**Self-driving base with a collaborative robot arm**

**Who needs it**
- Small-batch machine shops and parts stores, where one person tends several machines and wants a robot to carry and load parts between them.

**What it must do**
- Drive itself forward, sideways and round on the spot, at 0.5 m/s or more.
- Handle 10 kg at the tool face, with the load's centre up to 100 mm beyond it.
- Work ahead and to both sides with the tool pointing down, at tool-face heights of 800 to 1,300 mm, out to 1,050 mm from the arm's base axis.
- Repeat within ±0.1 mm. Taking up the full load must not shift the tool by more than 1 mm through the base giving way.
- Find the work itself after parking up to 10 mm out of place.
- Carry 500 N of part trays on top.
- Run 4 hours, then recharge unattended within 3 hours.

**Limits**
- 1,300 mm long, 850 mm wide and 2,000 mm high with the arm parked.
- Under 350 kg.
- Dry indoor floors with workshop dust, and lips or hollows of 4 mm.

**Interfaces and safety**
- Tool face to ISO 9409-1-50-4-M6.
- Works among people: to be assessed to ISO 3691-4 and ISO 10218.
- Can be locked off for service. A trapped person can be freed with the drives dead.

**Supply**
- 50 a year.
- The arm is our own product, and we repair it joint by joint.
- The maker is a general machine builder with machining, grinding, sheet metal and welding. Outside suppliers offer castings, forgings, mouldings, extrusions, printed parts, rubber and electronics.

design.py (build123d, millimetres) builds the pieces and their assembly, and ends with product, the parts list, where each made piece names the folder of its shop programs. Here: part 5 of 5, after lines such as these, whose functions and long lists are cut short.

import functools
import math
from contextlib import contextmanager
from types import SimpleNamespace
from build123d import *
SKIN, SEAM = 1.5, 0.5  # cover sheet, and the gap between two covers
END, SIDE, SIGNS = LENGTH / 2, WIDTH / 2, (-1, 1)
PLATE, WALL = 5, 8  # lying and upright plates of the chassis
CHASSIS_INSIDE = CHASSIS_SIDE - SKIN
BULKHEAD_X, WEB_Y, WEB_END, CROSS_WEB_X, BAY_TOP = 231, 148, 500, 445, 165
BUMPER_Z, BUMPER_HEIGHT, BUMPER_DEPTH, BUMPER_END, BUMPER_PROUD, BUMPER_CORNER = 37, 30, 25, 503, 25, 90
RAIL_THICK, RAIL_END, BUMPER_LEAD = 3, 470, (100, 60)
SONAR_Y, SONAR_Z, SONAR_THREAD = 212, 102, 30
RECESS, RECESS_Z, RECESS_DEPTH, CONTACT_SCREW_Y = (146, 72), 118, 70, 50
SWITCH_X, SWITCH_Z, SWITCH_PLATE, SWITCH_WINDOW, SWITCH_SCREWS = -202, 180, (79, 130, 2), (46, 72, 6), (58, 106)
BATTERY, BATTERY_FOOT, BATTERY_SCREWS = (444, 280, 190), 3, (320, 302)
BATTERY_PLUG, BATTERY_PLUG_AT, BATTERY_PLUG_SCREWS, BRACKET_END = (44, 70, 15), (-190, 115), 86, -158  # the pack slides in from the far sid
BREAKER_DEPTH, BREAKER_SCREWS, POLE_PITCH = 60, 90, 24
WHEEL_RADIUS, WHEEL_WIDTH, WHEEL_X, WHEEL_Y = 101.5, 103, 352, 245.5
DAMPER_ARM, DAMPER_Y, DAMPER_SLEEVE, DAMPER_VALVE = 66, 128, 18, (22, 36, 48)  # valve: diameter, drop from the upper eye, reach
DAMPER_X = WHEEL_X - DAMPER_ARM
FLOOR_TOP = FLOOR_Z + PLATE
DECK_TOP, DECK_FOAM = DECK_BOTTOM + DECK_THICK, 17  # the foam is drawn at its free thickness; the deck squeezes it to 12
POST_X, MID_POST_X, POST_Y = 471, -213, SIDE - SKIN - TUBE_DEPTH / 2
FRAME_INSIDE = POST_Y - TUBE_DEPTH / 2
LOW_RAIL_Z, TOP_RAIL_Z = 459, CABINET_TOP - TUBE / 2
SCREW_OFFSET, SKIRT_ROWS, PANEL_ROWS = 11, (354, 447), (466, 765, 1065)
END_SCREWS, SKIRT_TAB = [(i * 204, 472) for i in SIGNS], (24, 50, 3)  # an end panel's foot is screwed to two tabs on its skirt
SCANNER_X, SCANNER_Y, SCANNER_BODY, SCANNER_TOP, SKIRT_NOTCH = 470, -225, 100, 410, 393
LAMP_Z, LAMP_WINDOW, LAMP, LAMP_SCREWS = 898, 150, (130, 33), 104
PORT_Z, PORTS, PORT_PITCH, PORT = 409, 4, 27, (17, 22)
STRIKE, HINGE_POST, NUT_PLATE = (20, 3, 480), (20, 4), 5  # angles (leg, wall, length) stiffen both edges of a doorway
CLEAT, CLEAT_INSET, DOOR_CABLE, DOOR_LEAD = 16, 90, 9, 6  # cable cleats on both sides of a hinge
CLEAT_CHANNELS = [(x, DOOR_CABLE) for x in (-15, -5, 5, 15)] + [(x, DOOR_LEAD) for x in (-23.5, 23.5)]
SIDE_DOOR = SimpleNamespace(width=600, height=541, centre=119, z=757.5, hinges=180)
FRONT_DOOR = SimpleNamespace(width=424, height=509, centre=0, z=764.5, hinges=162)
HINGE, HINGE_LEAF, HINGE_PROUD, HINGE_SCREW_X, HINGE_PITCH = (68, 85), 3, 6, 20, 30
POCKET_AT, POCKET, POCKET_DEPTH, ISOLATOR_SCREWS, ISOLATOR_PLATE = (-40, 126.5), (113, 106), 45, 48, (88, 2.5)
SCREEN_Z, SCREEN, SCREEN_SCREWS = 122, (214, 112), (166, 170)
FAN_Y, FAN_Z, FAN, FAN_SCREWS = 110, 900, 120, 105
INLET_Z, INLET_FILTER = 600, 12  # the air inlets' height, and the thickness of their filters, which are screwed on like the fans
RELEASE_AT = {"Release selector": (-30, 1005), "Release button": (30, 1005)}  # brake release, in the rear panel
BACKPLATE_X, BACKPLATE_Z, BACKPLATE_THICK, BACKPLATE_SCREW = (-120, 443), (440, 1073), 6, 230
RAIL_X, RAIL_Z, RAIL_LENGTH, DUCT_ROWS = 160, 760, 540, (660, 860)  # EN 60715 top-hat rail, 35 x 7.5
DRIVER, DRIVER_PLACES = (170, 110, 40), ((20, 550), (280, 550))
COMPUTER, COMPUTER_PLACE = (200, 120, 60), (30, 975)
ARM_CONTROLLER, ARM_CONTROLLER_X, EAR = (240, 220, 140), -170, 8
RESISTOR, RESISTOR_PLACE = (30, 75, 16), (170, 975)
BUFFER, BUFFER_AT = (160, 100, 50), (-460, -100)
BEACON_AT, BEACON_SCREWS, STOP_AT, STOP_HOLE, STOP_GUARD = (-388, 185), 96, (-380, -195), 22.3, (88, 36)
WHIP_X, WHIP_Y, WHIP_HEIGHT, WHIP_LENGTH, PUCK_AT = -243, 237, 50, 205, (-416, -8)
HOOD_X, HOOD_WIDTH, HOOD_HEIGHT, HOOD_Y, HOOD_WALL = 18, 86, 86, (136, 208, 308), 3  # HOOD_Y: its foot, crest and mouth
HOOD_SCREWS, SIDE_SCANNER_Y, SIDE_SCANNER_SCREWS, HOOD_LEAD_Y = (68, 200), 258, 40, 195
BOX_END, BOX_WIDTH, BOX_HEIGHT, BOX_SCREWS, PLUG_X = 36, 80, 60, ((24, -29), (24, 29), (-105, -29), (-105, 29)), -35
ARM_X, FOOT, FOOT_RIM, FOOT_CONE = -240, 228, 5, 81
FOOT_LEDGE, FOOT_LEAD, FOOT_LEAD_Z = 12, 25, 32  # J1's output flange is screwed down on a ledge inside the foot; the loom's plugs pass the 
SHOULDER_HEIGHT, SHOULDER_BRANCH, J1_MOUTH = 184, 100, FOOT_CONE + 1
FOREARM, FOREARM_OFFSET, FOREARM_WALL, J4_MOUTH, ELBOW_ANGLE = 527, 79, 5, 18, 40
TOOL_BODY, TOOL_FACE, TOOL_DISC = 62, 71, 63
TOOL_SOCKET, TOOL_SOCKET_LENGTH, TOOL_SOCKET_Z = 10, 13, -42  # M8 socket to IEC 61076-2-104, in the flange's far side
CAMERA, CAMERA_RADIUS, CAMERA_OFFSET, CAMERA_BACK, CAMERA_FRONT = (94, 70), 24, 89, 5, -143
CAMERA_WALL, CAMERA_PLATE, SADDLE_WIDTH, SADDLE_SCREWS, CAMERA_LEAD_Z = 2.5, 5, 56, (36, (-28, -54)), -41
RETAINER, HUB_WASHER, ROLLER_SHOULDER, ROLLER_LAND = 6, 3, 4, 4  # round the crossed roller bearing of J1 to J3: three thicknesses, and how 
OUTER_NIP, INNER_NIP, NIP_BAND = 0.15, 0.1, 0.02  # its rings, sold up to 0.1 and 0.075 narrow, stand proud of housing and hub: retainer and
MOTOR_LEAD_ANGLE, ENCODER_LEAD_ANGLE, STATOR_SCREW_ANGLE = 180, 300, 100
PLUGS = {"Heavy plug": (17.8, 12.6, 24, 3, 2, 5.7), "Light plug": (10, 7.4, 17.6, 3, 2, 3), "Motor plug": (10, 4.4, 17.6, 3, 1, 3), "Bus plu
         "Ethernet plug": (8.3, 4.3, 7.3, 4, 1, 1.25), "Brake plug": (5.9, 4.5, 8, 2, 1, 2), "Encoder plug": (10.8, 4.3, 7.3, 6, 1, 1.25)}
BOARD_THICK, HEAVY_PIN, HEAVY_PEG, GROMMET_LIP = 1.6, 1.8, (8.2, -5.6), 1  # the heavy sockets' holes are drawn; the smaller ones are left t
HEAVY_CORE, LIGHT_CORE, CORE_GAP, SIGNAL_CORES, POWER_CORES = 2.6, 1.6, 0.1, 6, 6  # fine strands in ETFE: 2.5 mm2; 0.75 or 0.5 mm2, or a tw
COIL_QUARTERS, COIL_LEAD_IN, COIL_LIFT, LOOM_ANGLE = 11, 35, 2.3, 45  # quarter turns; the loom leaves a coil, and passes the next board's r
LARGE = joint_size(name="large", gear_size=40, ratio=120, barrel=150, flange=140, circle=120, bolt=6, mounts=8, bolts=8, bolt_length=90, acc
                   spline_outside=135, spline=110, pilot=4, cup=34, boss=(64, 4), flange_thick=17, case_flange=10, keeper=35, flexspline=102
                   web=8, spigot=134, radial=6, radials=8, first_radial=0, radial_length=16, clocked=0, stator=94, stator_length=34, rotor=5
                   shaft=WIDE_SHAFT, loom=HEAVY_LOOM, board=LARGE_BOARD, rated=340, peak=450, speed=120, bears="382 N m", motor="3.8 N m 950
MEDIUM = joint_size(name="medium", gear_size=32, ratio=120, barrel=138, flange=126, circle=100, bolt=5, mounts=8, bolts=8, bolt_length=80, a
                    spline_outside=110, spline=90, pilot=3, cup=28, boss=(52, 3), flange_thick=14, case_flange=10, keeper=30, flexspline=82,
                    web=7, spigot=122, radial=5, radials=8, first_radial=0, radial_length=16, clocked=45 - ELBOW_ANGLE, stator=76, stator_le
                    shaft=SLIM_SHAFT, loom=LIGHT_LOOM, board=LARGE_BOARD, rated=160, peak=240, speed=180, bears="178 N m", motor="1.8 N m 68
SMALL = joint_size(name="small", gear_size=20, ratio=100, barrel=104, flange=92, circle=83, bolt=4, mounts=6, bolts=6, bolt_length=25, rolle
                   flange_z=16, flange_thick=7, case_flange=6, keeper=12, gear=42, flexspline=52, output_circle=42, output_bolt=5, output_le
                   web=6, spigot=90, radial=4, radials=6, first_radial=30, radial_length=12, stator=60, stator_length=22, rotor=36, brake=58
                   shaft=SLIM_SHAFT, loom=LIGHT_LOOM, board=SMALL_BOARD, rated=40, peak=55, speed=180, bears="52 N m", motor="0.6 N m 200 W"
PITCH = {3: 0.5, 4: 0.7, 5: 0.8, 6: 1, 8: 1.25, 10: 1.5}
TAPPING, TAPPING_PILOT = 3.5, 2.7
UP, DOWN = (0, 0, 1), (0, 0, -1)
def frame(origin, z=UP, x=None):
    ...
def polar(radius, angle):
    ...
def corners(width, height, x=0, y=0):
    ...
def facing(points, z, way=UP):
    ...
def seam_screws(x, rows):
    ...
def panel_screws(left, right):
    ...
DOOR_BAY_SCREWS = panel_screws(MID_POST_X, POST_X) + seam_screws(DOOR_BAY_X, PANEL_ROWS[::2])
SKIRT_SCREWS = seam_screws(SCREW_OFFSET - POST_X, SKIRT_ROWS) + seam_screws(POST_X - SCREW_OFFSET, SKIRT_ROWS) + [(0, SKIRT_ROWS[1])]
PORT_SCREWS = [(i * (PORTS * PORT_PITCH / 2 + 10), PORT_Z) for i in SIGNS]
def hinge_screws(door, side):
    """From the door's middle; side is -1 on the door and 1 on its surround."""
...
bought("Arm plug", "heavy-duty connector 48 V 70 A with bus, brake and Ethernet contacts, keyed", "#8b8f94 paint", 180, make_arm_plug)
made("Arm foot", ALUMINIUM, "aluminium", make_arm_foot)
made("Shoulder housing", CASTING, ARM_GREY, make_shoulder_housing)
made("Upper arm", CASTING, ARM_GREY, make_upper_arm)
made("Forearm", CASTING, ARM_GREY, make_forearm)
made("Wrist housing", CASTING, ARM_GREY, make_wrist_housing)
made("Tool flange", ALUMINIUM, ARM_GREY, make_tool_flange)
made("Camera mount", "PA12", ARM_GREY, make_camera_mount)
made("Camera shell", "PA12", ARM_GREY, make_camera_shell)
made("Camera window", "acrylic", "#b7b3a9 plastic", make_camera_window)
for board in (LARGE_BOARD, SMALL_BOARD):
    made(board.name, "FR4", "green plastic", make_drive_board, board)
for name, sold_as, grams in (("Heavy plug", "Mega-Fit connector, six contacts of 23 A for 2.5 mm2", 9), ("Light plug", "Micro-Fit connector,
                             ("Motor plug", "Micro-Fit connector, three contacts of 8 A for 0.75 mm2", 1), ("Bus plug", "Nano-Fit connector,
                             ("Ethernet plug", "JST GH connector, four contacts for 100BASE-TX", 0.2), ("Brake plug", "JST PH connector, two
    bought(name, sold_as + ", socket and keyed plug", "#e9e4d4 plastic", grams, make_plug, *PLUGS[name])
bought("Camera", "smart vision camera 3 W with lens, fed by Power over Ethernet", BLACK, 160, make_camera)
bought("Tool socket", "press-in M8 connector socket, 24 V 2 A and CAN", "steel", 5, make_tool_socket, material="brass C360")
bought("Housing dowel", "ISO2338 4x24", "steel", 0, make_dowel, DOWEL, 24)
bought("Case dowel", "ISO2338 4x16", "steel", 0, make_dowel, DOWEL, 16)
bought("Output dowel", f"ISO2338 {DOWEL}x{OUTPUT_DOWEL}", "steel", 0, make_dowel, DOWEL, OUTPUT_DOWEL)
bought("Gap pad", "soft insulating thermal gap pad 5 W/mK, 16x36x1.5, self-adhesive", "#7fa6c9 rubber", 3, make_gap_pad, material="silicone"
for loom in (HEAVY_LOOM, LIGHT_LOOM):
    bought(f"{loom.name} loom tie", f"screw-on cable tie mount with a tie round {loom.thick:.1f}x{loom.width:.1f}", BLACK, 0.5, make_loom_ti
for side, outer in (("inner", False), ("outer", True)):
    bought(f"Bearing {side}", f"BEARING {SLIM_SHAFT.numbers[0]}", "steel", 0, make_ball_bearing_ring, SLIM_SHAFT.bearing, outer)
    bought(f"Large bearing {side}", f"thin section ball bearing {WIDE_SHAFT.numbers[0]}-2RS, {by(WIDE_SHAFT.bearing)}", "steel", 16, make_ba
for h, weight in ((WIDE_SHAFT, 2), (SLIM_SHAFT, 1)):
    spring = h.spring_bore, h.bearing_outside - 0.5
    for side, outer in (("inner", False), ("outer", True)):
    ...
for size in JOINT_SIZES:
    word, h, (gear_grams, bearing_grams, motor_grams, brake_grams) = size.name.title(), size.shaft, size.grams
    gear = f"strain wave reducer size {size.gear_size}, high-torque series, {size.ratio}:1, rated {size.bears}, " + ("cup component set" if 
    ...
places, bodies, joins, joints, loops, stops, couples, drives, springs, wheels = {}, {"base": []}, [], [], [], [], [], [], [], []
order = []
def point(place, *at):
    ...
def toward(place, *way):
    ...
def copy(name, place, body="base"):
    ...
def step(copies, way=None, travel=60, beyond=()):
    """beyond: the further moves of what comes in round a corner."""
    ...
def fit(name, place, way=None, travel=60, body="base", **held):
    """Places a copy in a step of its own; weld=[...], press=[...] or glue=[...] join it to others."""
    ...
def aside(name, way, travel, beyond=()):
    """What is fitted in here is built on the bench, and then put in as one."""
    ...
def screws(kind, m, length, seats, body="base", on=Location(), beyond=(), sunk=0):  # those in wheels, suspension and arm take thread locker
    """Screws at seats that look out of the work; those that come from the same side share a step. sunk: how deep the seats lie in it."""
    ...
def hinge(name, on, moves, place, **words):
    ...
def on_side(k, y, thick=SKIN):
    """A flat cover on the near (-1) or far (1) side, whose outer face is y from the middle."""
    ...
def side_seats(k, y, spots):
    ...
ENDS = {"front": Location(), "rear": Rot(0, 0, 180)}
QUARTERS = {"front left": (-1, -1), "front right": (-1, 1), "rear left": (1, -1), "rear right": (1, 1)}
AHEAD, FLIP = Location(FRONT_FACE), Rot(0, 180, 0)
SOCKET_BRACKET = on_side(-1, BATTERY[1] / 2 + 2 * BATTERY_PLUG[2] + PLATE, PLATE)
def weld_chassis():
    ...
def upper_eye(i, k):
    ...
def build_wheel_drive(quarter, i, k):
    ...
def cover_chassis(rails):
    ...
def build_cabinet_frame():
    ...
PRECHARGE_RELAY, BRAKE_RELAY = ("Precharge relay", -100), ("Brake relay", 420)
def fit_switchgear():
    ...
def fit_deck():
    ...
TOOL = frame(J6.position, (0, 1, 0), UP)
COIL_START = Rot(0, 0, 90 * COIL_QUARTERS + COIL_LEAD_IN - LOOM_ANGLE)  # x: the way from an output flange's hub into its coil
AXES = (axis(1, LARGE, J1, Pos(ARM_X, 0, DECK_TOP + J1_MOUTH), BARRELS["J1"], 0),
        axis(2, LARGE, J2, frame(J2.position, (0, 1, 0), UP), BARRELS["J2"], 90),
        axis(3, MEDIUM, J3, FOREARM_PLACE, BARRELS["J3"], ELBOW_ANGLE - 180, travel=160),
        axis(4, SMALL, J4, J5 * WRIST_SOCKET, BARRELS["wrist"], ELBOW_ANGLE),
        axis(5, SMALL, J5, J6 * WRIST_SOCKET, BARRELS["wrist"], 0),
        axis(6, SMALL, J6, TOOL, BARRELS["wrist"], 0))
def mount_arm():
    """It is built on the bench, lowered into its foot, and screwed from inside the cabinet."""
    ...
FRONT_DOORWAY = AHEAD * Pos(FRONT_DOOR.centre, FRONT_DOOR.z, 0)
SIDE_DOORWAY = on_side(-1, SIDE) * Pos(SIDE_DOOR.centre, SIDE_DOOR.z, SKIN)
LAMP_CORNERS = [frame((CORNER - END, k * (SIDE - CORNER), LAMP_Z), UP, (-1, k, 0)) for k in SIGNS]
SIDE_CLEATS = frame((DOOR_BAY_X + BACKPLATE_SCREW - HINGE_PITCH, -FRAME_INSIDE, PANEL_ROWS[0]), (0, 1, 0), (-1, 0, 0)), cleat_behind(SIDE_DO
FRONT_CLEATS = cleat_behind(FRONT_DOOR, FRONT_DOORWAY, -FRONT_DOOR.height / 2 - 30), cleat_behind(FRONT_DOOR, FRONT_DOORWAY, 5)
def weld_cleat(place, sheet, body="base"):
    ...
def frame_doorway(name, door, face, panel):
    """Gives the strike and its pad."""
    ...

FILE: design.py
def hang_door(name, door, face, cleat, strike, pad, way_to_latch):
    latch, out, inward = f"{name} latch", toward(face, *UP), toward(face, *DOWN)
    lock, pins = face * Pos(latch_x(door), 0, 0), [face * Pos(door.width / 2, i * door.hinges, 0) for i in SIGNS]
    with aside(name, out, 130):
        leaf = fit(name.capitalize(), face * FLIP, body=name)
        for pin in pins:
            fit("Nut plate", pin * Pos(-HINGE_SCREW_X, 0, -SKIN - NUT_PLATE), inward, body=name, weld=[leaf])
        weld_cleat(cleat, leaf, name)
        if door is SIDE_DOOR:
            pocket = face * Pos(*POCKET_AT, -SKIN - POCKET_DEPTH)
            fit("Isolator pocket", pocket, inward, body=name, weld=[leaf])
            switch = fit("Isolator", pocket, inward, body=name)
            fit("Isolator plate", pocket * Pos(0, 0, SKIN), out, body=name)
            screws("Countersunk", 4, 12, facing(corners(ISOLATOR_SCREWS, ISOLATOR_SCREWS), SKIN + ISOLATOR_PLATE[1]), name, pocket)
            hinge("isolator", name, "isolator", pocket, range=[0, 90], holds_by=[fit("Isolator knob", pocket, out, body="isolator"), switch])
        else:
            step([copy(part, face * Pos(0, SCREEN_Z, -SKIN), name) for part in ("Touchscreen", "Touchscreen glass")], inward)
            screws("Button", 4, 8, facing(corners(*SCREEN_SCREWS, 0, SCREEN_Z), 0), name, face)
        fit("Latch", lock, out, body=name)
        fit("Latch clamp", lock, inward, body=name)
        screws("Button", 4, 10, facing([(0, k * 48) for k in SIGNS], -16.5, DOWN), name, lock)
        for pin in pins:
            step([copy("Hinge door leaf", pin, name), copy("Hinge fixed leaf", pin)], out)
        screws("Countersunk", 4, 10, facing(hinge_screws(door, -1), HINGE_LEAF), name, face)
    screws("Countersunk", 4, 10, facing(hinge_screws(door, 1), HINGE_LEAF), on=face)
    cam = copy("Latch cam", lock, latch)
    step([cam], inward, 200, way_to_latch)
    hinge(name, "base", name, face * frame((door.width / 2, door.hinges, HINGE_PROUD), (0, 1, 0)), range=[0, 120], after={latch: 90}, holds_by=[cam, strike])
    hinge(latch, name, latch, lock, range=[0, 90])
    stops.append({"joint": name, "at": 0, "between": [leaf, pad]})

def cover_cabinet():
    strikes = {}
    for end, turn in ENDS.items():
        out, inward = toward(turn, -1, 0, 0), toward(turn, 1, 0, 0)
        with aside(f"{end} skirt", out, 100):
            skirt = fit(f"{end.title()} skirt", turn)
            for spot in END_SCREWS:
                fit("Skirt tab", turn * AHEAD * Pos(*spot, -SKIN - SKIRT_TAB[2]), inward, weld=[skirt])
            if end == "front":
                fit("Service ports", AHEAD * Pos(0, PORT_Z, -SKIN), inward)
                screws("Button", 3, 8, facing(PORT_SCREWS, 0), on=AHEAD)
        with aside(f"{end} panel", out, 100):
            panel = fit(f"{end.title()} panel", turn)
            if end == "front":
                strikes[end] = frame_doorway("Front", FRONT_DOOR, FRONT_DOORWAY, panel)
                weld_cleat(FRONT_CLEATS[0], panel)
            for corner in LAMP_CORNERS:
                at = turn * corner
                with aside(f"lamp {len(places.get('Lamp', [])) + 1}", toward(at, -1, 0, 0), 60):
                    fit("Lamp bezel", at, glue=[panel])
                    fit("Lamp", at * LAMP_SEAT, toward(at, 1, 0, 0))
                    screws("Tapping", TAPPING, 19, facing(LAMP_HOLES, LAMP_THICK - 3), on=at * LAMP_SEAT)
            for name, spot in RELEASE_AT.items() if end == "rear" else ():
                fit(name, turn * AHEAD * Pos(*spot), out)
                fit("Stop button nut", turn * AHEAD * Pos(*spot, -SKIN) * FLIP, inward)
            for i in SIGNS if end == "rear" else ():
                for name, z in (("Fan", FAN_Z), ("Inlet filter", INLET_Z)):
                    at = turn * AHEAD * Pos(i * FAN_Y, z, -SKIN)
                    fit(name, at, inward)
                    screws("Button", 4, 12, facing(corners(FAN_SCREWS, FAN_SCREWS), SKIN), on=at)
        for k in SIGNS:
            screws("Button", 4, 12, side_seats(k, SIDE, seam_screws(-POST_X - SCREW_OFFSET, SKIRT_ROWS + PANEL_ROWS)), on=turn)
        screws("Button", 4, 6, facing(END_SCREWS, 0), on=turn * AHEAD)
    with aside("door surround", (0, -1, 0), 60):
        strikes["side"] = frame_doorway("Side", SIDE_DOOR, SIDE_DOORWAY, fit("Door surround", on_side(-1, SIDE)))
    screws("Button", 4, 12, side_seats(-1, SIDE, DOOR_BAY_SCREWS))
    hang_door("front door", FRONT_DOOR, FRONT_DOORWAY, FRONT_CLEATS[1], *strikes["front"], [(0, 300, 0)])
    hang_door("side door", SIDE_DOOR, SIDE_DOORWAY, SIDE_CLEATS[1], *strikes["side"], [(-200, 0, 0), (0, 500, 0)])
    fit("Wide panel", on_side(1, SIDE), (0, 1, 0))
    screws("Button", 4, 12, side_seats(1, SIDE, DOOR_BAY_SCREWS))
    for k in SIGNS:
        fit("Side skirt", on_side(k, SIDE), (0, k, 0))
        fit("Narrow panel", on_side(k, SIDE), (0, k, 0))
        screws("Button", 4, 12, side_seats(k, SIDE, SKIRT_SCREWS + panel_screws(-POST_X, MID_POST_X)))


def put_together():
    with aside("chassis", None, 0):
        base, rails = weld_chassis()
        for quarter, (i, k) in QUARTERS.items():
            build_wheel_drive(quarter, i, k)
        cover_chassis(rails)
    build_cabinet_frame()
    fit_switchgear()
    fit_deck()
    mount_arm()
    cover_cabinet()


def copies(name):
    shape = catalogue[name][0]()
    return [place * shape for place in places[name]]


def listed(name):
    """A piece's entry in the product; a bought unit names the tapped holes that it comes with."""
    make, entry = catalogue[name]
    tapped = [{"male": False, "d": h.d, "pitch": PITCH[h.d], "from": list(h.at), "to": list(h.at + h.along * h.depth)} for h in make().holes if h.kind == "tap"]
    return {**entry, "threads": tapped} if tapped and "bought" in entry else entry


def nip_tolerances(s):
    """The faces that set the clamp on an output bearing's rings, each measured from its ring's shoulder."""
    word, inner, outer, half = s.name.title(), s.roller[0] / 2, s.roller[1] / 2, ROLLER_LAND / 2
    return {f"{word} gear housing": {"datums": [[outer - half, 0, s.ring]], "features": [{"at": [outer + half / 2, 0, s.bolt_z], "place": NIP_BAND}]},
            f"{word} output flange": {"datums": [[inner + half, 0, RETAINER]], "features": [{"at": [inner - half, 0, s.hub_z], "place": NIP_BAND}]}}


# ---------------------------------------------------------------- wiring, all of it
RED_CORE, BLACK_CORE, SIGNAL, SERVO, BUS, ETHERNET = "red rubber", "black rubber", "grey rubber", "orange rubber", "#6a3fa0 rubber", "green rubber"
POLES = ((RED_CORE, 1), (BLACK_CORE, -1))
BEND_RATIO = 3.3  # radius of a bend over the cable's diameter
LOWER_DUCT, UPPER_DUCT = DUCT_ROWS
RISER_Z, CHASSIS_LANE_Z, FLOOR_SLOT_Y, DOOR_BOW = 300, 200, 138, 100
MAIN_CORE, ARM_FEED, WHEEL_FEED = DOOR_CABLE, 7.5, 6  # 25, 16 and 6 mm2
BUS_CABLE, ETHERNET_CABLE, BUFFER_CABLE = 3.8, 5, DOOR_LEAD  # 24 V with CAN; shielded pairs; two cores of 2.5 mm2
# The cores of the arm's loom, each with its colour, socket and contact: brake supply, 24 V, return, CAN pair, two Ethernet pairs, and three pairs for 48 V
LOOM_CORES = [(SERVO, "bus", 1), (RED_CORE, "bus", 0), (BLACK_CORE, "bus", 3), (BUS, "bus", 4), (ETHERNET, "Ethernet", 0), (ETHERNET, "Ethernet", 3)]
LOOM_CORES += [(POLES[contact % 2][0], "power", contact) for contact in range(POWER_CORES)]
TOOL_SOCKET_CORES, CAMERA_CORES = (1, 2, 3), (4, 5)


def carried(body, place, *points):
    """Corners of a cable's way that move with a body."""
    return [(body, (place * Pos(*at)).position) for at in points]


def cable(d, finish, *corners):
    """A cable along straight runs, bent round at each corner; a carried corner may give a wider radius of its own."""
    way = [corner if isinstance(corner[0], str) else ("base", Vector(corner)) for corner in corners]
    runs = [(b[1] - a[1]).normalized() for a, b in zip(way, way[1:])]
    through = [(*way[0], runs[0])]
    for (body, corner, *wider), before, after in zip(way[1:], runs, runs[1:]):
        half, radius = math.radians(before.get_angle(after)) / 2, max([BEND_RATIO * d, *wider])
        if half < 0.01:
            through.append((body, corner, after))
        else:
            middle = corner + (after - before).normalized() * radius * (1 / math.cos(half) - 1)
            through += [(body, corner - before * radius * math.tan(half), before), (body, middle, (before + after).normalized()), (body, corner + after * radius * math.tan(half), after)]
    through.append((*way[-1], runs[-1]))
    cables.append({"d": d, "finish": finish, "through": [[body, [round(v, 2) for v in at], [round(v, 4) for v in run]] for body, at, run in through]})


def lane(depth):
    return FRAME_INSIDE - BACKPLATE_THICK - depth


def on_plate(depth, *spots):
    return [(x, lane(depth), z) for x, z in spots]


def terminal(name, side):
    """The height of the top (1) or bottom (-1) of a device on the backplate."""
    place, box = places[name][0], catalogue[name][0]().bounding_box()
    return place.position.Z + side * box.max.Y


def to_device(name, x, duct, depth):
    """Out of a duct, through a slot, to the nearer face of a device."""
    return on_plate(depth, (x, duct), (x, terminal(name, 1 if duct > places[name][0].position.Z else -1)))


def link(d, finish, duct, depth, one, other):
    cable(d, finish, *to_device(*one, duct, depth)[::-1], *to_device(*other, duct, depth))


def round_end(d, finish, x, depth, lower, upper):
    """From a device on the lower duct, round the ducts' end at x, to one on the upper duct."""
    cable(d, finish, *to_device(*lower, LOWER_DUCT, depth)[::-1], *on_plate(depth, (x, LOWER_DUCT), (x, UPPER_DUCT)), *to_device(*upper, UPPER_DUCT, depth))


def to_arm_controller(d, finish, x, depth, device, duct=LOWER_DUCT):
    cable(d, finish, *to_device(*device, duct, depth)[::-1], *on_plate(depth, (x, duct), (x, 440)), (x, ARM_CONTROLLER[1] / 2, 440))


def door_loop(cleats, body, channel, start):
    """From the height start through the fixed cleat and up to the door's. The bow holds 80 of slack; the open door takes 60."""
    fixed, moving = cleats
    x, z = CLEAT_CHANNELS[channel][0], CLEAT / 2
    rise = [(x, start - fixed.position.Z, z), (x, 20, z), (x, 20 + DOOR_BOW, z + DOOR_BOW)]
    return carried("base", fixed, *rise) + carried(body, moving, (x, -20 - DOOR_BOW, z + DOOR_BOW), (x, -20, z), (x, 8, z))


def to_isolator(channel, start, height, depth):
    """From the height start, over the side door's hinge, to a terminal of the isolator."""
    loop, side, y, z = door_loop(SIDE_CLEATS, "side door", channel, start), POCKET_AT[0] + 32, POCKET_AT[1] + height, -SKIN - POCKET_DEPTH - depth
    behind = (SIDE_DOORWAY.inverse() * Pos(loop[-1][1])).position
    return loop + carried("side door", SIDE_DOORWAY, (behind.X, y, behind.Z), (side + 40, y, z), (side, y, z))


def wire_supply():
    (plug_x, plug_z), bracket = BATTERY_PLUG_AT, SOCKET_BRACKET.position.Y
    for core, k in POLES:
        pole, x, y, z, drop = SWITCH_X + k * POLE_PITCH / 2, plug_x + 14 + 4 * k, bracket + 7, RISER_Z + 20, 85 - CROSS_WEB_X
        cable(6, core, (RECESS_DEPTH - END, 4 * k, RECESS_Z), (20 - CROSS_WEB_X, 4 * k, RECESS_Z), (20 - CROSS_WEB_X, 4 * k, CHASSIS_LANE_Z), (drop, 4 * k, CHASSIS_LANE_Z), (drop, 4 * k, z),
              (x, y, z), (x, y, plug_z + BATTERY_PLUG[1] / 2))
        x, y, z = plug_x + k * POLE_PITCH / 2, BREAKER_DEPTH / 2 - CHASSIS_INSIDE, plug_z - 20
        cable(MAIN_CORE, core, (x, bracket - PLATE - 20, z), (x, y, z), (pole, y, SWITCH_Z - SWITCH_WINDOW[1] / 2))
        for channel in (2 + (k > 0), int(k > 0)):  # to the isolator, and back from it
            low = 390 + 11 * channel
            loop = to_isolator(channel, low, 20 - 13 * channel, 25)
            foot, x, y, depth, rear = loop[0][1], SWITCH_X + 7 + 6 * k, -BATTERY[1] / 2 - 12, 20 + 5 * k, 450 + 5 * k
            if channel > 1:
                cable(MAIN_CORE, core, (pole, BREAKER_DEPTH - CHASSIS_INSIDE, SWITCH_Z + 20), (x, y, SWITCH_Z + 20), (x, y, low), (foot.X, y - 50, low), *loop)
            else:
                cable(MAIN_CORE, core, *loop[::-1], (foot.X, 40, low), *on_plate(depth, (rear, 540), (rear, UPPER_DUCT)), *to_device("Contactor", -10 + 10 * k, UPPER_DUCT, depth))
        link(MAIN_CORE, core, LOWER_DUCT, 30 + 5 * k, ("Contactor", -10 + 10 * k), ("Contactor", 50 + 10 * k))
        link(MAIN_CORE, core, UPPER_DUCT, 39 + 5 * k, ("Contactor", 50 + 10 * k), ("Fuse holder", 110 + 10 * k))
        to_arm_controller(ARM_FEED, core, -130 + 5 * k, 40 + 4 * k, ("Fuse holder", 110 + 10 * k))
        link(WHEEL_FEED, core, LOWER_DUCT, 17 + 3 * k, ("Fuse holder", 110 + 10 * k), ("Wheel driver", 50 + 10 * k))
        link(WHEEL_FEED, core, LOWER_DUCT, 17 + 3 * k, ("Fuse holder", 150 + 10 * k), ("Wheel driver", 250 + 10 * k))
        link(4, core, UPPER_DUCT, 36 + 3 * k, ("Contactor", -10 + 10 * k), ("Control fuse", -70 + 10 * k))
        round_end(4, core, -118 + 3 * k, 29 + 3 * k, ("Control fuse", -70 + 10 * k), ("Converter", 250 + 10 * k))
        cable(4, core, *on_plate(26 + 3 * k, (360, terminal("Converter", -1)), (360, terminal("Terminal strip", 1))))
        x, y, z = ARM_CONTROLLER_X + ARM_CONTROLLER[0] / 2 - 10, 5 * k, FLOOR_TOP + ARM_CONTROLLER[2]
        cable(ARM_FEED, core, (x, y, z), (x, y, LOWER_DUCT), (PLUG_X - 10, y, UPPER_DUCT), (PLUG_X - 10, y, DECK_TOP))
    cable(BUS_CABLE, BUS, (x - 30, 0, z), (x - 30, 0, UPPER_DUCT), (PLUG_X - 19, 0, COMPUTER_PLACE[1]), (PLUG_X - 19, 0, DECK_TOP))


def wire_precharge():
    """Both poles bridge the second contactor; the resistor lies in the plus."""
    depth, (x, z) = 13, RESISTOR_PLACE
    inlet, outlet = (on_plate(depth, (x + 10 * k, UPPER_DUCT), (x + 10 * k, z - RESISTOR[1] / 2)) for k in SIGNS)
    for core, k in POLES:
        link(4, core, LOWER_DUCT, 21 + 2 * k, ("Contactor", -10 + 10 * k), PRECHARGE_RELAY)
    link(4, BLACK_CORE, UPPER_DUCT, 46, PRECHARGE_RELAY, ("Contactor", 40))
    cable(4, RED_CORE, *to_device(*PRECHARGE_RELAY, UPPER_DUCT, depth)[::-1], *inlet)
    cable(4, RED_CORE, *outlet[::-1], *to_device("Contactor", 60, UPPER_DUCT, depth + 6))
    link(5, SIGNAL, LOWER_DUCT, 46, ("Safety controller", 200), PRECHARGE_RELAY)


def wire_brakes():
    link(5, SIGNAL, UPPER_DUCT, 14, ("Safety controller", 260), BRAKE_RELAY)
    link(4, RED_CORE, UPPER_DUCT, 22, ("Terminal strip", 380), BRAKE_RELAY)
    cable(4, SERVO, *to_device(*BRAKE_RELAY, UPPER_DUCT, 42)[::-1], *on_plate(42, (PLUG_X, UPPER_DUCT)), (PLUG_X, 0, UPPER_DUCT), (PLUG_X, 0, DECK_TOP))
    for x in (80, 360):
        link(4, SERVO, LOWER_DUCT, 18, BRAKE_RELAY, ("Wheel driver", x))


def wire_controls():
    (x, y), above, low = BUFFER_AT, FLOOR_TOP + ARM_CONTROLLER[2] + 30, 378
    there, back = to_isolator(5, low, -19, 45), to_isolator(4, low, 20, 45)
    cable(BUFFER_CABLE, SIGNAL, (x, y, FLOOR_TOP + BUFFER[2]), (x, y, above), (0, y, above), (100, y, low), (there[0][1].X, 2 * y, low), *there)
    cable(BUFFER_CABLE, SIGNAL, *back[::-1], (back[0][1].X, 20, low), *on_plate(34, (440, 540), (440, LOWER_DUCT)), *to_device("Terminal strip", 400, LOWER_DUCT, 34))
    link(6, SIGNAL, UPPER_DUCT, 34, ("Terminal strip", 340), ("Computer", 120))
    link(5, SIGNAL, UPPER_DUCT, 28, ("Terminal strip", 340), ("Safety controller", 260))
    link(5, SIGNAL, LOWER_DUCT, 34, ("Terminal strip", 340), ("Output module", 300))
    for x in (-20, 40):
        link(5, SIGNAL, LOWER_DUCT, 14, ("Safety controller", 180), ("Contactor", x))
    for device, depth, slots in ((("Terminal strip", 380), 24, (0, 340)), (("Safety controller", 240), 30, (20, 280))):  # 24 V, and the stop and release lines, to every drive
        to_arm_controller(5, SIGNAL, -140 - depth, depth, device)
        for x in slots:
            link(5, SIGNAL, LOWER_DUCT, depth, device, ("Wheel driver", x))
    for x in (-40, 320):  # the wheels' encoders, for the safe speed
        link(5, SIGNAL, LOWER_DUCT, 20, ("Safety controller", 220), ("Wheel driver", x))
    for y, z in RELEASE_AT.values():
        x, depth = END - 65, 40 + y / 10
        cable(5, SIGNAL, (END - 45, y, z), (x, y, z), (x, y, UPPER_DUCT), *on_plate(depth, (x, UPPER_DUCT)), *to_device("Safety controller", 240, UPPER_DUCT, depth))
    link(5, BUS, UPPER_DUCT, 46, ("Computer", 100), ("Safety controller", 180))
    link(5, BUS, LOWER_DUCT, 46, ("Safety controller", 260), ("Output module", 300))
    link(5, BUS, LOWER_DUCT, 28, ("Wheel driver", 220), ("Wheel driver", 100))
    round_end(5, BUS, 437, 30, ("Wheel driver", 300), ("Computer", 80))
    to_arm_controller(5, BUS, -150, 14, ("Computer", -60), UPPER_DUCT)


def wire_chassis():
    for quarter, (i, k) in QUARTERS.items():
        x, y, z = DRIVER_PLACES[i > 0][0] + 15 - 25 * i + 20 * k, 48 * k, 410 - 8 * k
        plug = carried(f"{quarter} carrier", Location(), (i * WHEEL_X, y, WHEEL_RADIUS + 51))
        cable(9, SERVO, *plug, (i * WHEEL_X, y, RISER_Z), (x, y, RISER_Z), (x, y, z), *on_plate(18, (x, z), (x, terminal("Wheel driver", -1))))
        x, z, depth = 150 + 10 * i + 5 * k, RISER_Z + 25 + 3 * k, 46
        valve = carried(f"{quarter} damper", upper_eye(i, k), *[(-DAMPER_VALVE[1], 0, DAMPER_VALVE[2] + out) for out in (0, 18)])
        y = valve[-1][1].Y
        cable(4, SIGNAL, *valve, (i * DAMPER_X, y, z), (x, y, z), (x, y, 600), *on_plate(depth + 40, (x, LOWER_DUCT)), *on_plate(depth, (x, LOWER_DUCT)), *to_device("Output module", 280, LOWER_DUCT, depth))
    for i, turn in zip(SIGNS, ENDS.values()):
        leads = [[(38 - END, k * SONAR_Y, SONAR_Z), (55 - END, k * SONAR_Y, SONAR_Z), (55 - END, k * SONAR_Y, CHASSIS_LANE_Z), (55 - END, k * 110, CHASSIS_LANE_Z)] for k in SIGNS]
        leads.append([(x, -BUMPER_LEAD[0], z) for x, z in ((-END, BUMPER_LEAD[1]), (42 - END, BUMPER_LEAD[1]), (42 - END, CHASSIS_LANE_Z))])
        for n, lead in enumerate(leads):
            x, y, depth, up = -300 - 8 * n, lead[-1][1], 42 - 6 * n, (-200 if i < 0 else 320) + 8 * n
            way = carried("base", turn, *lead, (x, y, CHASSIS_LANE_Z), (x, y, RISER_Z - 22 - 6 * n)) + [(up, FLOOR_SLOT_Y, RISER_Z - 22 - 6 * n)]
            approach = [(up, FLOOR_SLOT_Y, LOWER_DUCT), *on_plate(depth, (up, LOWER_DUCT))] if i < 0 else [(up, FLOOR_SLOT_Y, 600), *on_plate(depth, (480, 600), (480, LOWER_DUCT))]
            cable(4, SIGNAL, *way, *approach, *to_device("Safety controller", 220 + 20 * i, LOWER_DUCT, depth))


def to_computer(d, finish, z, *way, depth=30):
    """Comes level at z, crosses to the backplate and runs to the computer's side."""
    x, y, _ = way[-1][1] if isinstance(way[-1][0], str) else way[-1]
    cable(d, finish, *way, (x, y, z), *on_plate(depth, (x, z), (COMPUTER_PLACE[0] - COMPUTER[0] / 2, z)))

def wire_cabinet():
    side, z = SCANNER_BODY / 2 + SCANNER_Y, SCANNER_TOP - 30
    cable(6, SIGNAL, (SCANNER_X, side, z), *on_plate(22, (SCANNER_X, z), (SCANNER_X, LOWER_DUCT)), *to_device("Safety controller", 260, LOWER_DUCT, 22))
    cable(6, SIGNAL, (-SCANNER_X, -side, z), (-SCANNER_X, -side - 40, z), (-SCANNER_X, -side - 40, LOWER_DUCT), *on_plate(22, (-SCANNER_X, LOWER_DUCT)), *to_device("Safety controller", 180, LOWER_DUCT, 22))
    x = SCANNER_X + 25
    cable(ETHERNET_CABLE, ETHERNET, (x, side, z), *on_plate(28, (x, z), (x, UPPER_DUCT)), *to_device("Computer", 60, UPPER_DUCT, 28))
    to_computer(ETHERNET_CABLE, ETHERNET, 930, (25 - SCANNER_X, -side, z), (25 - SCANNER_X, -side - 40, z))
    cable(6, SIGNAL, (*STOP_AT, DECK_TOP - 48), (*STOP_AT, UPPER_DUCT), *on_plate(46, (STOP_AT[0], UPPER_DUCT)), *to_device("Safety controller", 200, UPPER_DUCT, 46))
    cable(4, SIGNAL, (*BEACON_AT, DECK_TOP), (*BEACON_AT, UPPER_DUCT), *on_plate(36, (BEACON_AT[0], UPPER_DUCT)), *to_device("Output module", 300, UPPER_DUCT, 36))
    for i, turn in zip(SIGNS, ENDS.values()):
        for n, corner in enumerate(LAMP_CORNERS):
            depth, z = 19 + 10 * n + 2.5 * i, UPPER_DUCT - 8 * i
            way = carried("base", turn * corner, (BEZEL_FACE, 0, 0), (-50 - 10 * n, 0, 0), (-50 - 10 * n, 0, z - LAMP_Z))
            cable(4, SIGNAL, *way, *on_plate(depth, (way[-1][1].X, z), (300, z), (300, terminal("Output module", 1))))
        fan = END - SKIN - 25
        cable(4, SIGNAL, (fan, i * FAN_Y, FAN_Z), (fan - 30, i * FAN_Y, FAN_Z), *on_plate(31 + 3 * i, (fan - 30, FAN_Z), (fan - 30, UPPER_DUCT)), *to_device("Terminal strip", 380, UPPER_DUCT, 31 + 3 * i))
        z, x = DECK_TOP + 25, COMPUTER_PLACE[0] + 20 * i
        cable(5, SIGNAL, (HOOD_X, i * (SIDE_SCANNER_Y - 20), z), (HOOD_X, i * HOOD_LEAD_Y, z), (HOOD_X, i * HOOD_LEAD_Y, TOP_RAIL_Z), *on_plate(25, (x, TOP_RAIL_Z), (x, terminal("Computer", 1))))
    for k, at in zip(SIGNS, WHIPS):
        to_computer(3, BLACK_CORE, 1010 + 5 * k, (*at, DECK_TOP - 18), depth=12)
    x = PLUG_X + 12
    cable(ETHERNET_CABLE, ETHERNET, (x, 0, DECK_TOP), (x, 0, TOP_RAIL_Z), *on_plate(25, (x, TOP_RAIL_Z), (x, terminal("Computer", 1))))
    to_computer(3, BLACK_CORE, 990, (*PUCK_AT, DECK_TOP))
    to_computer(7, SIGNAL, 950, (SKIN + 28 - END, 0, PORT_Z), (-430, 0, PORT_Z))
    loop = door_loop(FRONT_CLEATS, "front door", 3, 440)
    screen = loop[-1][1] + Vector(0, 0, FRONT_DOOR.z + SCREEN_Z - SCREEN_SCREWS[1] / 2 - 8 - loop[-1][1].Z)
    to_computer(DOOR_CABLE, SIGNAL, 970, ("front door", screen), *loop[-2::-1], (-350, screen.Y, 440))


def into_plug(a, d, spot, socket, contact=None):
    """From a spot beside the drive board, up and over, down into a plug: into one contact, or the middle for a cable of several cores."""
    (plug, x, y, turn), board_top = a.s.board.sockets[socket], a.s.board_z + BOARD_THICK
    pin = Pos() if contact is None else contacts(plug)[contact]
    x, y, top = (Pos(x, y, board_top + PLUGS[plug][2]) * Rot(0, 0, turn) * pin).position
    tallest = board_top + max(PLUGS[other][2] for other, *place in a.s.board.sockets.values())
    crest = (top if contact is None else tallest) + BEND_RATIO * d + 0.1
    return carried(a.housing, a.at, (spot.X, spot.Y, crest), (x, y, crest), (x, y, top))


def in_loom(loom, n, section, way):
    """The corners of core n, which keeps its place in the loom all along its way. section: a place whose x lies along the loom's width at the start."""
    pitch = loom.cores[n] + CORE_GAP
    across = Vector(toward(section, sum(d + CORE_GAP for d in loom.cores[:n - n % 2:2]) + (pitch - loom.width) / 2, (n % 2 - 0.5) * pitch, 0))
    runs, core = [(b[1] - a[1]).normalized() for a, b in zip(way, way[1:])], []
    for (body, corner, *wider), before, after in zip(way, runs[:1] + runs, runs + runs[-1:]):
        mitred = across - before * (across.dot(before + after) / before.dot(before + after))
        across = mitred - after * mitred.dot(after)
        core.append((body, corner + mitred, *wider))
    return core


def through_hub(a, to=None):
    """The loom's middle from a board's grommet, through the hub and the coil, past the tie, and on along the axis to z = to."""
    s, (first, last) = a.s, a.s.loom.coil
    growth, lead_in = (last - first) / COIL_QUARTERS, first / math.cos(math.radians(COIL_LEAD_IN))
    way = carried(a.housing, a.at, (0, 0, s.board_z)) + carried(a.output, a.out * COIL_START, (0, 0, s.coil_z), (lead_in, 0, s.coil_z))
    for k in range(COIL_QUARTERS):
        radius, quarter = first + k * growth, a.out * COIL_START * Rot(0, 0, -COIL_LEAD_IN - 90 * k)
        way.append((*carried(a.output, quarter, (radius, -radius - growth, s.coil_z))[0], radius - s.loom.thick / 2))
    past_tie = -s.loom.width / 2 - BEND_RATIO * s.loom.cores[-1]
    return way + carried(a.output, a.out * tie_place(s), *[(0, past_tie, z + s.web) for z in (s.coil_z, to) if z])


def up_to_rim(a, z, angle=LOOM_ANGLE):
    """The loom's middle from the height z, up between motor and housing."""
    return carried(a.housing, a.at, *[(*polar(a.s.board.rim, angle), height) for height in (z, a.s.board_z)])


def hub_to_rim(a, b):
    way = through_hub(a)
    return way + up_to_rim(b, Plane(b.at).to_local_coords(way[-1][1]).Z)


def lay_loom(start, way, end=None, cores=range(len(LOOM_CORES))):
    """One stretch of the loom. start, end: the joint on whose board it is plugged in, and the side, hub or rim."""
    a, side = start
    loom, section = a.s.loom, a.out * COIL_START if side == "hub" else a.at * Rot(0, 0, LOOM_ANGLE + 90)

    def plugged(a, side, n, corner):
        finish, kind, contact = LOOM_CORES[n]
        socket = "wrist power" if (a.s, side, kind) == (MEDIUM, "hub", "power") else f"{side} {kind}"
        return into_plug(a, loom.cores[n], Plane(a.at).to_local_coords(corner[1]), socket, contact)

    for n in cores:
        core = in_loom(loom, n, section, way)
        cable(loom.cores[n], LOOM_CORES[n][0], *plugged(*start, n, core[0])[::-1], *core, *(plugged(*end, n, core[-1]) if end else []))


def wire_arm():
    """Each stretch is made up and tested on the bench, and parts at both boards; its plugs pass the hub one after the other."""
    j1, j2, j3, j4, j5, j6 = AXES
    over_ring, in_foot = LARGE.seat + 2 * RING_LENGTH + 5, FOOT_LEAD_Z - J1_MOUTH
    lay_loom((j1, "hub"), through_hub(j1, in_foot) + carried("base", j1.out, (LARGE.recess / 2, 0, in_foot), (PLUG_X - 31 - ARM_X, 0, in_foot)))
    lay_loom((j2, "rim"), up_to_rim(j2, over_ring)[::-1] + up_to_rim(j3, over_ring, -LOOM_ANGLE), (j3, "rim"))
    lay_loom((j3, "hub"), through_hub(j3, -FOREARM_OFFSET) + up_to_rim(j4, FOREARM_OFFSET - J4_MOUTH), (j4, "rim"))
    for a, b in ((j2, j1), (j4, j5), (j5, j6)):
        lay_loom((a, "hub"), hub_to_rim(a, b), (b, "rim"))
    socket_back = SMALL.barrel / 2 - TOOL_SOCKET_LENGTH
    lay_loom((j6, "hub"), through_hub(j6, TOOL_SOCKET_Z) + carried("tool", TOOL, (0, 0, TOOL_SOCKET_Z), (0, socket_back, TOOL_SOCKET_Z)), cores=TOOL_SOCKET_CORES)
    lay_loom((j6, "hub"), through_hub(j6, CAMERA_LEAD_Z) + carried("tool", TOOL, (25, 0, CAMERA_LEAD_Z), (CAMERA_OFFSET - 12, 0, CAMERA_LEAD_Z)), cores=CAMERA_CORES)
    for a in AXES:
        s, (radius, z), d = a.s, motor_lead(a.s), a.s.board.phase_core
        count = len(contacts(s.board.sockets["motor"][0]))
        leads = [(d, SERVO, (MOTOR_LEAD_ANGLE, s.board.motor_lead), radius, ((count - 1) / 2 - n) * (d + 0.3), z, "motor", n) for n in range(count)]
        leads += [(2, RED_CORE, [s.board.brake_lead] * 2, s.brake / 2, 0, s.bell_end + 8, "brake", None), (2, SIGNAL, [ENCODER_LEAD_ANGLE] * 2, s.brake / 2, 0, s.encoder_z + 4, "encoder", None)]
        for d, finish, (leaving, passing), radius, beside, z, socket, contact in leads:
            start, foot, spot = (Vector(r, beside, z).rotate(Axis.Z, angle) for r, angle in ((radius, leaving), (s.board.rim, leaving), (s.board.rim, passing)))
            cable(d, finish, *carried(a.housing, a.at, start, foot), *into_plug(a, d, spot, socket, contact))


# Rails; all power cores are insulated for 125 C
#   48 V battery, 60 Ah, 100 A: battery > its socket > rocker breaker (100 A) > door isolator > two contactors in series (125 A) > fuse holder; 25 mm2. There is no mains on board.
#     The wheels take 38 A at rated load and 76 A at their peak. The arm may take 60 A while the base stands, and is held to 15 A while it drives: 91 A at most, and 8 A for the converter.
#   48 V precharge, 11 A: the first contactor closes on no load, and the precharge relay fills the drives' 8 mF through 4.7 ohm (38 ms, 10 J); 2.5 mm2.
#     After 0.3 s, with the links reported within 1.5 V of the battery, the second contactor closes on under 40 A and the relay drops.
#   48 V charging, 30 A: front contacts > battery socket > the battery's charge port, which leaves them dead until a charger is found; 6 mm2.
#   48 V wheels, 2 x 19 A: a 32 A fuse and a pair of 6 mm2 for each wheel driver.
#   48 V arm, 60 A: 63 A fuse > arm controller > deck plug; 16 mm2. On from board to board, J1 to J3, in three pairs of 2.5 mm2. J1 to J3 at rated torque and full speed take 59 A.
#   48 V wrists, 14 A: a 20 A fuse on J3's board > J4 to J6, in three pairs of 0.75 mm2.
#   24 V, 20 A, ahead of the contactors and held up by the buffer battery: 16 A fuse > converter > fused terminal strip > computer, safety controller, output module and fans,
#     and the logic of both wheel drivers and of the arm. In the arm it runs with the bus from board to board (2.5 A), and ends at the tool socket (2 A).
#     The buffer reaches the strip through the isolator's third and fourth poles, so the isolator leaves everything dead; after the breaker alone it switches itself off in 60 s.
#   24 V brakes, 4.6 A: terminal strip > brake relay > both wheel drivers (2 A), and deck plug > an orange core of its own from board to board (2.6 A). No brake has another supply.
# Drivers and inputs
#   Wheel motors (10 A, 25 A peak), their brakes and encoders: one channel of a wheel driver each, by the orange hybrid cables.
#   Joint motors: the joint's drive board, by orange leads. J1, J2 19 A, 25 A peak, and J3 13.5 A, 20 A peak: two leads of 1.5 mm2 and two contacts a phase. Wrists 4 A, 5.5 A peak: one of 0.75 mm2.
#   Joint brakes and both encoders: the same board, by a red twin lead and a grey six-core lead.
#   Stop button, both safety edges, both corner scanners, the four sonars, the brake release, the wheels' encoders and the mirror contacts: inputs of the safety controller.
#     At any stop its instant outputs tell both wheel drivers and the arm controller to brake on their motors (safe stop 1); the brakes close at standstill.
#     Its delayed outputs drop the brake relay after 0.5 s, which closes every brake whatever its drive does, and the contactors after 0.6 s.
#     With the drives dead, the key selector picks one joint or the wheels, and the button closes the brake relay and opens that brake; the drive shorts its motor, so that a joint sinks slowly.
#   Four lamps, the beacon, and the dampers' valves of each axle (0.42 A): one switched output each of the output module.
#   Scans of both corner scanners, by green Ethernet cables, side scanners, touchscreen, service ports and antennas: the computer.
#   The camera: two green Ethernet pairs, which also feed it, from the computer through the deck plug, and plugged on at every board.
#   CAN bus, violet: computer > safety controller, output module, wheel drivers and arm controller > drive boards > tool socket.
#     The arm's bus ends in 120 ohm in the arm controller and on J6's board, the only one whose solder bridge is closed.
# Outside the ducts and cleats the looms are tied to the frame; the ties are left out
cables = []


def lay_cables():
    wire_supply()
    wire_precharge()
    wire_brakes()
    wire_controls()
    wire_chassis()
    wire_cabinet()
    wire_arm()


if __name__ == "__main__":
    put_together()
    lay_cables()
    assembly = Compound(children=[
        *copies("Base plate"),  # Base plate
        *copies("Bulkhead"),  # Bulkhead
        *copies("Web"),  # Web
        *copies("Pivot boss"),  # Pivot boss
        *copies("Cross web"),  # Cross web
        *copies("Battery bar"),  # Battery bar
        *copies("Breaker bracket"),  # Breaker bracket
        *copies("Socket bracket"),  # Socket bracket
        *copies("Top plate"),  # Top plate
        *copies("Cover tab"),  # Cover tab
        *copies("Riser block"),  # Riser block
        *copies("Riser side"),  # Riser side
        *copies("Riser end"),  # Riser end
        *copies("Bumper rail"),  # Bumper rail
        *copies("Switch side cover"),  # Switch side cover
        *copies("Plain side cover"),  # Plain side cover
        *copies("Switch plate"),  # Switch plate
        *copies("Front cover"),  # Front cover
        *copies("Rear cover"),  # Rear cover
        *copies("End lid"),  # End lid
        *copies("Charging recess"),  # Charging recess
        *copies("Carrier"),  # Carrier
        *copies("Pivot pin"),  # Pivot pin
        *copies("End washer"),  # End washer
        *copies("Spring guide"),  # Spring guide
        *copies("Suspension spring"),  # Suspension spring
        *copies("Upper damper sleeve"),  # Upper damper sleeve
        *copies("Lower damper sleeve"),  # Lower damper sleeve
        *copies("Wheel hub"),  # Wheel hub
        *copies("Right outer plate"),  # Right outer plate
        *copies("Right inner plate"),  # Right inner plate
        *copies("Left outer plate"),  # Left outer plate
        *copies("Left inner plate"),  # Left inner plate
        *copies("Roller core"),  # Roller core
        *copies("Roller tread"),  # Roller tread
        *copies("Pivot bush"),  # Pivot bush
        *copies("Damper"),  # Damper
        *copies("Damper rod"),  # Damper rod
        *copies("Damper washer"),  # Damper washer
        *copies("Gear motor"),  # Gear motor
        *copies("Gear motor axle"),  # Gear motor axle
        *copies("Wheel key"),  # Wheel key
        *copies("Needle bearing"),  # Needle bearing
        *copies("Thrust washer"),  # Thrust washer
        *copies("Roller pin"),  # Roller pin
        *copies("Pin screw"),  # Pin screw
        *copies("Dowel"),  # Dowel
        *copies("Battery"),  # Battery
        *copies("Battery socket"),  # Battery socket
        *copies("Battery breaker"),  # Battery breaker
        *copies("Charging contacts"),  # Charging contacts
        *copies("Safety edge"),  # Safety edge
        *copies("Sonar"),  # Sonar
        *copies("Sonar nut"),  # Sonar nut
        *copies("Floor plate"),  # Floor plate
        *copies("Floor rib"),  # Floor rib
        *copies("Corner post"),  # Corner post
        *copies("Middle post"),  # Middle post
        *copies("Long rail"),  # Long rail
        *copies("Short rail"),  # Short rail
        *copies("End rail"),  # End rail
        *copies("Arm beam"),  # Arm beam
        *copies("Backing plate"),  # Backing plate
        *copies("Deck pad"),  # Deck pad
        *copies("Scanner bracket"),  # Scanner bracket
        *copies("Narrow panel"),  # Narrow panel
        *copies("Door surround"),  # Door surround
        *copies("Wide panel"),  # Wide panel
        *copies("Side skirt"),  # Side skirt
        *copies("Front panel"),  # Front panel
        *copies("Rear panel"),  # Rear panel
        *copies("Front skirt"),  # Front skirt
        *copies("Rear skirt"),  # Rear skirt
        *copies("Skirt tab"),  # Skirt tab
        *copies("Lamp bezel"),  # Lamp bezel
        *copies("Front door"),  # Front door
        *copies("Side door"),  # Side door
        *copies("Isolator pocket"),  # Isolator pocket
        *copies("Door strike"),  # Door strike
        *copies("Front hinge post"),  # Front hinge post
        *copies("Side hinge post"),  # Side hinge post
        *copies("Nut plate"),  # Nut plate
        *copies("Backplate"),  # Backplate
        *copies("Deck"),  # Deck
        *copies("Deck seal"),  # Deck seal
        *copies("Floor seal"),  # Floor seal
        *copies("Stop guard"),  # Stop guard
        *copies("Scanner hood"),  # Scanner hood
        *copies("Connector box"),  # Connector box
        *copies("Rivet nut"),  # Rivet nut
        *copies("Door pad"),  # Door pad
        *copies("Cleat"),  # Cleat
        *copies("Scanner"),  # Scanner
        *copies("Service ports"),  # Service ports
        *copies("Lamp"),  # Lamp
        *copies("Isolator"),  # Isolator
        *copies("Isolator plate"),  # Isolator plate
        *copies("Isolator knob"),  # Isolator knob
        *copies("Touchscreen"),  # Touchscreen
        *copies("Touchscreen glass"),  # Touchscreen glass
        *copies("Hinge fixed leaf"),  # Hinge fixed leaf
        *copies("Hinge door leaf"),  # Hinge door leaf
        *copies("Latch"),  # Latch
        *copies("Latch cam"),  # Latch cam
        *copies("Latch clamp"),  # Latch clamp
        *copies("Fan"),  # Fan
        *copies("Inlet filter"),  # Inlet filter
        *copies("Wheel driver"),  # Wheel driver
        *copies("Computer"),  # Computer
        *copies("Converter"),  # Converter
        *copies("Arm controller"),  # Arm controller
        *copies("Buffer battery"),  # Buffer battery
        *copies("Top hat rail"),  # Top hat rail
        *copies("Cable duct"),  # Cable duct
        *copies("Control fuse"),  # Control fuse
        *copies("Fuse holder"),  # Fuse holder
        *copies("Contactor"),  # Contactor
        *copies("Precharge relay"),  # Precharge relay
        *copies("Precharge resistor"),  # Precharge resistor
        *copies("Brake relay"),  # Brake relay
        *copies("Safety controller"),  # Safety controller
        *copies("Output module"),  # Output module
        *copies("Terminal strip"),  # Terminal strip
        *copies("Beacon base"),  # Beacon base
        *copies("Beacon lens"),  # Beacon lens
        *copies("Beacon cap"),  # Beacon cap
        *copies("Stop button"),  # Stop button
        *copies("Stop button nut"),  # Stop button nut
        *copies("Release selector"),  # Release selector
        *copies("Release button"),  # Release button
        *copies("Whip antenna"),  # Whip antenna
        *copies("Antenna nut"),  # Antenna nut
        *copies("Puck antenna"),  # Puck antenna
        *copies("Side scanner"),  # Side scanner
        *copies("Side scanner cap"),  # Side scanner cap
        *copies("Arm plug"),  # Arm plug
        *copies("Arm foot"),  # Arm foot
        *copies("Shoulder housing"),  # Shoulder housing
        *copies("Upper arm"),  # Upper arm
        *copies("Forearm"),  # Forearm
        *copies("Wrist housing"),  # Wrist housing
        *copies("Tool flange"),  # Tool flange
        *copies("Camera mount"),  # Camera mount
        *copies("Camera shell"),  # Camera shell
        *copies("Camera window"),  # Camera window
        *copies("Large drive board"),  # Large drive board
        *copies("Small drive board"),  # Small drive board
        *copies("Heavy plug"),  # Heavy plug
        *copies("Light plug"),  # Light plug
        *copies("Motor plug"),  # Motor plug
        *copies("Bus plug"),  # Bus plug
        *copies("Ethernet plug"),  # Ethernet plug
        *copies("Brake plug"),  # Brake plug
        *copies("Encoder plug"),  # Encoder plug
        *copies("Camera"),  # Camera
        *copies("Tool socket"),  # Tool socket
        *copies("Housing dowel"),  # Housing dowel
        *copies("Case dowel"),  # Case dowel
        *copies("Output dowel"),  # Output dowel
        *copies("Gap pad"),  # Gap pad
        *copies("Heavy loom tie"),  # Heavy loom tie
        *copies("Light loom tie"),  # Light loom tie
        *copies("Bearing inner"),  # Bearing inner
        *copies("Large bearing inner"),  # Large bearing inner
        *copies("Bearing outer"),  # Bearing outer
        *copies("Large bearing outer"),  # Large bearing outer
        *copies("Large tube bearing inner"),  # Large tube bearing inner
        *copies("Large tube bearing outer"),  # Large tube bearing outer
        *copies("Large snap ring"),  # Large snap ring
        *copies("Large shaft ring"),  # Large shaft ring
        *copies("Large shaft seal"),  # Large shaft seal
        *copies("Large tube seal"),  # Large tube seal
        *copies("Large wave spring"),  # Large wave spring
        *copies("Large cable bush"),  # Large cable bush
        *copies("Tube bearing inner"),  # Tube bearing inner
        *copies("Tube bearing outer"),  # Tube bearing outer
        *copies("Snap ring"),  # Snap ring
        *copies("Shaft ring"),  # Shaft ring
        *copies("Shaft seal"),  # Shaft seal
        *copies("Tube seal"),  # Tube seal
        *copies("Wave spring"),  # Wave spring
        *copies("Cable bush"),  # Cable bush
        *copies("Large motor case"),  # Large motor case
        *copies("Large end bell"),  # Large end bell
        *copies("Large rotor shaft"),  # Large rotor shaft
        *copies("Large output flange"),  # Large output flange
        *copies("Large cable tube"),  # Large cable tube
        *copies("Large cap"),  # Large cap
        *copies("Large band"),  # Large band
        *copies("Large heat plate"),  # Large heat plate
        *copies("Large gear housing"),  # Large gear housing
        *copies("Large retainer"),  # Large retainer
        *copies("Large hub washer"),  # Large hub washer
        *copies("Large output bearing inner ring"),  # Large output bearing inner ring
        *copies("Large output bearing outer ring"),  # Large output bearing outer ring
        *copies("Large circular spline"),  # Large circular spline
        *copies("Large flexspline"),  # Large flexspline
        *copies("Large wave generator"),  # Large wave generator
        *copies("Large O-ring"),  # Large O-ring
        *copies("Large grommet"),  # Large grommet
        *copies("Large stator"),  # Large stator
        *copies("Large rotor"),  # Large rotor
        *copies("Large brake"),  # Large brake
        *copies("Large brake disc"),  # Large brake disc
        *copies("Large encoder head"),  # Large encoder head
        *copies("Large motor encoder ring"),  # Large motor encoder ring
        *copies("Large output encoder ring"),  # Large output encoder ring
        *copies("Medium motor case"),  # Medium motor case
        *copies("Medium end bell"),  # Medium end bell
        *copies("Medium rotor shaft"),  # Medium rotor shaft
        *copies("Medium output flange"),  # Medium output flange
        *copies("Medium cable tube"),  # Medium cable tube
        *copies("Medium cap"),  # Medium cap
        *copies("Medium band"),  # Medium band
        *copies("Medium heat plate"),  # Medium heat plate
        *copies("Medium gear housing"),  # Medium gear housing
        *copies("Medium retainer"),  # Medium retainer
        *copies("Medium hub washer"),  # Medium hub washer
        *copies("Medium output bearing inner ring"),  # Medium output bearing inner ring
        *copies("Medium output bearing outer ring"),  # Medium output bearing outer ring
        *copies("Medium circular spline"),  # Medium circular spline
        *copies("Medium flexspline"),  # Medium flexspline
        *copies("Medium wave generator"),  # Medium wave generator
        *copies("Medium O-ring"),  # Medium O-ring
        *copies("Medium grommet"),  # Medium grommet
        *copies("Medium stator"),  # Medium stator
        *copies("Medium rotor"),  # Medium rotor
        *copies("Medium brake"),  # Medium brake
        *copies("Medium brake disc"),  # Medium brake disc
        *copies("Medium encoder head"),  # Medium encoder head
        *copies("Medium motor encoder ring"),  # Medium motor encoder ring
        *copies("Medium output encoder ring"),  # Medium output encoder ring
        *copies("Small motor case"),  # Small motor case
        *copies("Small end bell"),  # Small end bell
        *copies("Small rotor shaft"),  # Small rotor shaft
        *copies("Small output flange"),  # Small output flange
        *copies("Small cable tube"),  # Small cable tube
        *copies("Small cap"),  # Small cap
        *copies("Small band"),  # Small band
        *copies("Small output bearing inner ring"),  # Small output bearing inner ring
        *copies("Small output bearing outer ring"),  # Small output bearing outer ring
        *copies("Small circular spline"),  # Small circular spline
        *copies("Small flexspline"),  # Small flexspline
        *copies("Small wave generator"),  # Small wave generator
        *copies("Small O-ring"),  # Small O-ring
        *copies("Small grommet"),  # Small grommet
        *copies("Small stator"),  # Small stator
        *copies("Small rotor"),  # Small rotor
        *copies("Small brake"),  # Small brake
        *copies("Small brake disc"),  # Small brake disc
        *copies("Small encoder head"),  # Small encoder head
        *copies("Small motor encoder ring"),  # Small motor encoder ring
        *copies("Small output encoder ring"),  # Small output encoder ring
        *copies("Button screw M10x20"),  # Button screw M10x20
        *copies("Cap screw M8x30"),  # Cap screw M8x30
        *copies("Countersunk screw M6x16"),  # Countersunk screw M6x16
        *copies("Cap screw M5x80"),  # Cap screw M5x80
        *copies("Button screw M10x25"),  # Button screw M10x25
        *copies("Cap screw M8x35"),  # Cap screw M8x35
        *copies("Cap screw M8x55"),  # Cap screw M8x55
        *copies("Button screw M4x10"),  # Button screw M4x10
        *copies("Countersunk screw M4x12"),  # Countersunk screw M4x12
        *copies("Cap screw M5x8"),  # Cap screw M5x8
        *copies("Button screw M4x6"),  # Button screw M4x6
        *copies("Button screw M4x8"),  # Button screw M4x8
        *copies("Button screw M4x25"),  # Button screw M4x25
        *copies("Cap screw M10x25"),  # Cap screw M10x25
        *copies("Button screw M4x16"),  # Button screw M4x16
        *copies("Button screw M4x12"),  # Button screw M4x12
        *copies("Tapping screw 3.5x19"),  # Tapping screw 3.5x19
        *copies("Countersunk screw M6x20"),  # Countersunk screw M6x20
        *copies("Cap screw M10x45"),  # Cap screw M10x45
        *copies("Set screw M4x6"),  # Set screw M4x6
        *copies("Cap screw M3x12"),  # Cap screw M3x12
        *copies("Countersunk screw M5x16"),  # Countersunk screw M5x16
        *copies("Cap screw M10x22"),  # Cap screw M10x22
        *copies("Countersunk screw M4x35"),  # Countersunk screw M4x35
        *copies("Countersunk screw M3x30"),  # Countersunk screw M3x30
        *copies("Cap screw M6x90"),  # Cap screw M6x90
        *copies("Countersunk screw M3x6"),  # Countersunk screw M3x6
        *copies("Button screw M3x10"),  # Button screw M3x10
        *copies("Button screw M3x6"),  # Button screw M3x6
        *copies("Cap screw M6x25"),  # Cap screw M6x25
        *copies("Cap screw M8x20"),  # Cap screw M8x20
        *copies("Countersunk screw M4x30"),  # Countersunk screw M4x30
        *copies("Cap screw M4x25"),  # Cap screw M4x25
        *copies("Countersunk screw M3x8"),  # Countersunk screw M3x8
        *copies("Button screw M4x20"),  # Button screw M4x20
        *copies("Tapping screw 3.5x13"),  # Tapping screw 3.5x13
        *copies("Button screw M3x8"),  # Button screw M3x8
        *copies("Countersunk screw M4x10"),  # Countersunk screw M4x10
    ])

    product = {
        "name": "Mecanum mobile manipulator",
        "yearly": 50,
        "pieces": {name: listed(name) for name in catalogue},
        "bodies": bodies,
        "joins": joins,
        "joints": sorted(joints, key=lambda joint: any(word in joint["name"] for word in ("roller", "rotor", "damper"))),
        "loops": loops,
        "stops": stops,
        "couples": couples,
        "springs": springs,
        "drives": drives,
        "tools": [{"on": "Tool flange-1", "at": point(TOOL, 0, 0, -TOOL_FACE), "payload_kg": 10}],
        "rolls": {"along": [-1, 0, 0], "wheels": wheels},  # it also runs sideways and turns on the spot
        "cables": cables,
        "order": order,
        "tolerances": nip_tolerances(LARGE) | nip_tolerances(MEDIUM),
        "carries": [{"on": ["Deck-1"], "newtons": 500}],
        "show": [
            {"move": {"roll": 400, **{f"{quarter} carrier": 0 for quarter in QUARTERS}}, "seconds": 1.2},
            {"move": {"J2": -80, "J3": 40, "J4": -40, "J5": 90}, "seconds": 1},
            {"move": {"J1": 90, "J2": -125, "J3": 45, "J4": -80, "J6": 180}, "seconds": 1.2},
            {"move": {"J1": 180, "J2": -100, "J3": 10, "J4": -90, "J6": -180}, "seconds": 1.5},
            {"move": {"J1": 0, "J2": -80, "J3": 40, "J4": -40, "J6": 0}, "seconds": 1.3},
            {"move": {"J2": 0, "J3": 0, "J4": 0, "J5": 0, "roll": 0}, "seconds": 1.2},
        ],
        "spec": {
            "size": [2 * (END + BUMPER_PROUD), None, None],
            "grams": 275000,
            "volts": 48,
            "watts": 600,
            "run_hours": 4,
            "loads": [{"on": "Tool flange-1", "newtons": 98, "way": list(DOWN)}] + [{"joint": drive["joint"], "newton_metres": drive["peak"]} for drive in drives],
            "mates": [["Tool flange-1", "PCD 50"]],
        },
    }
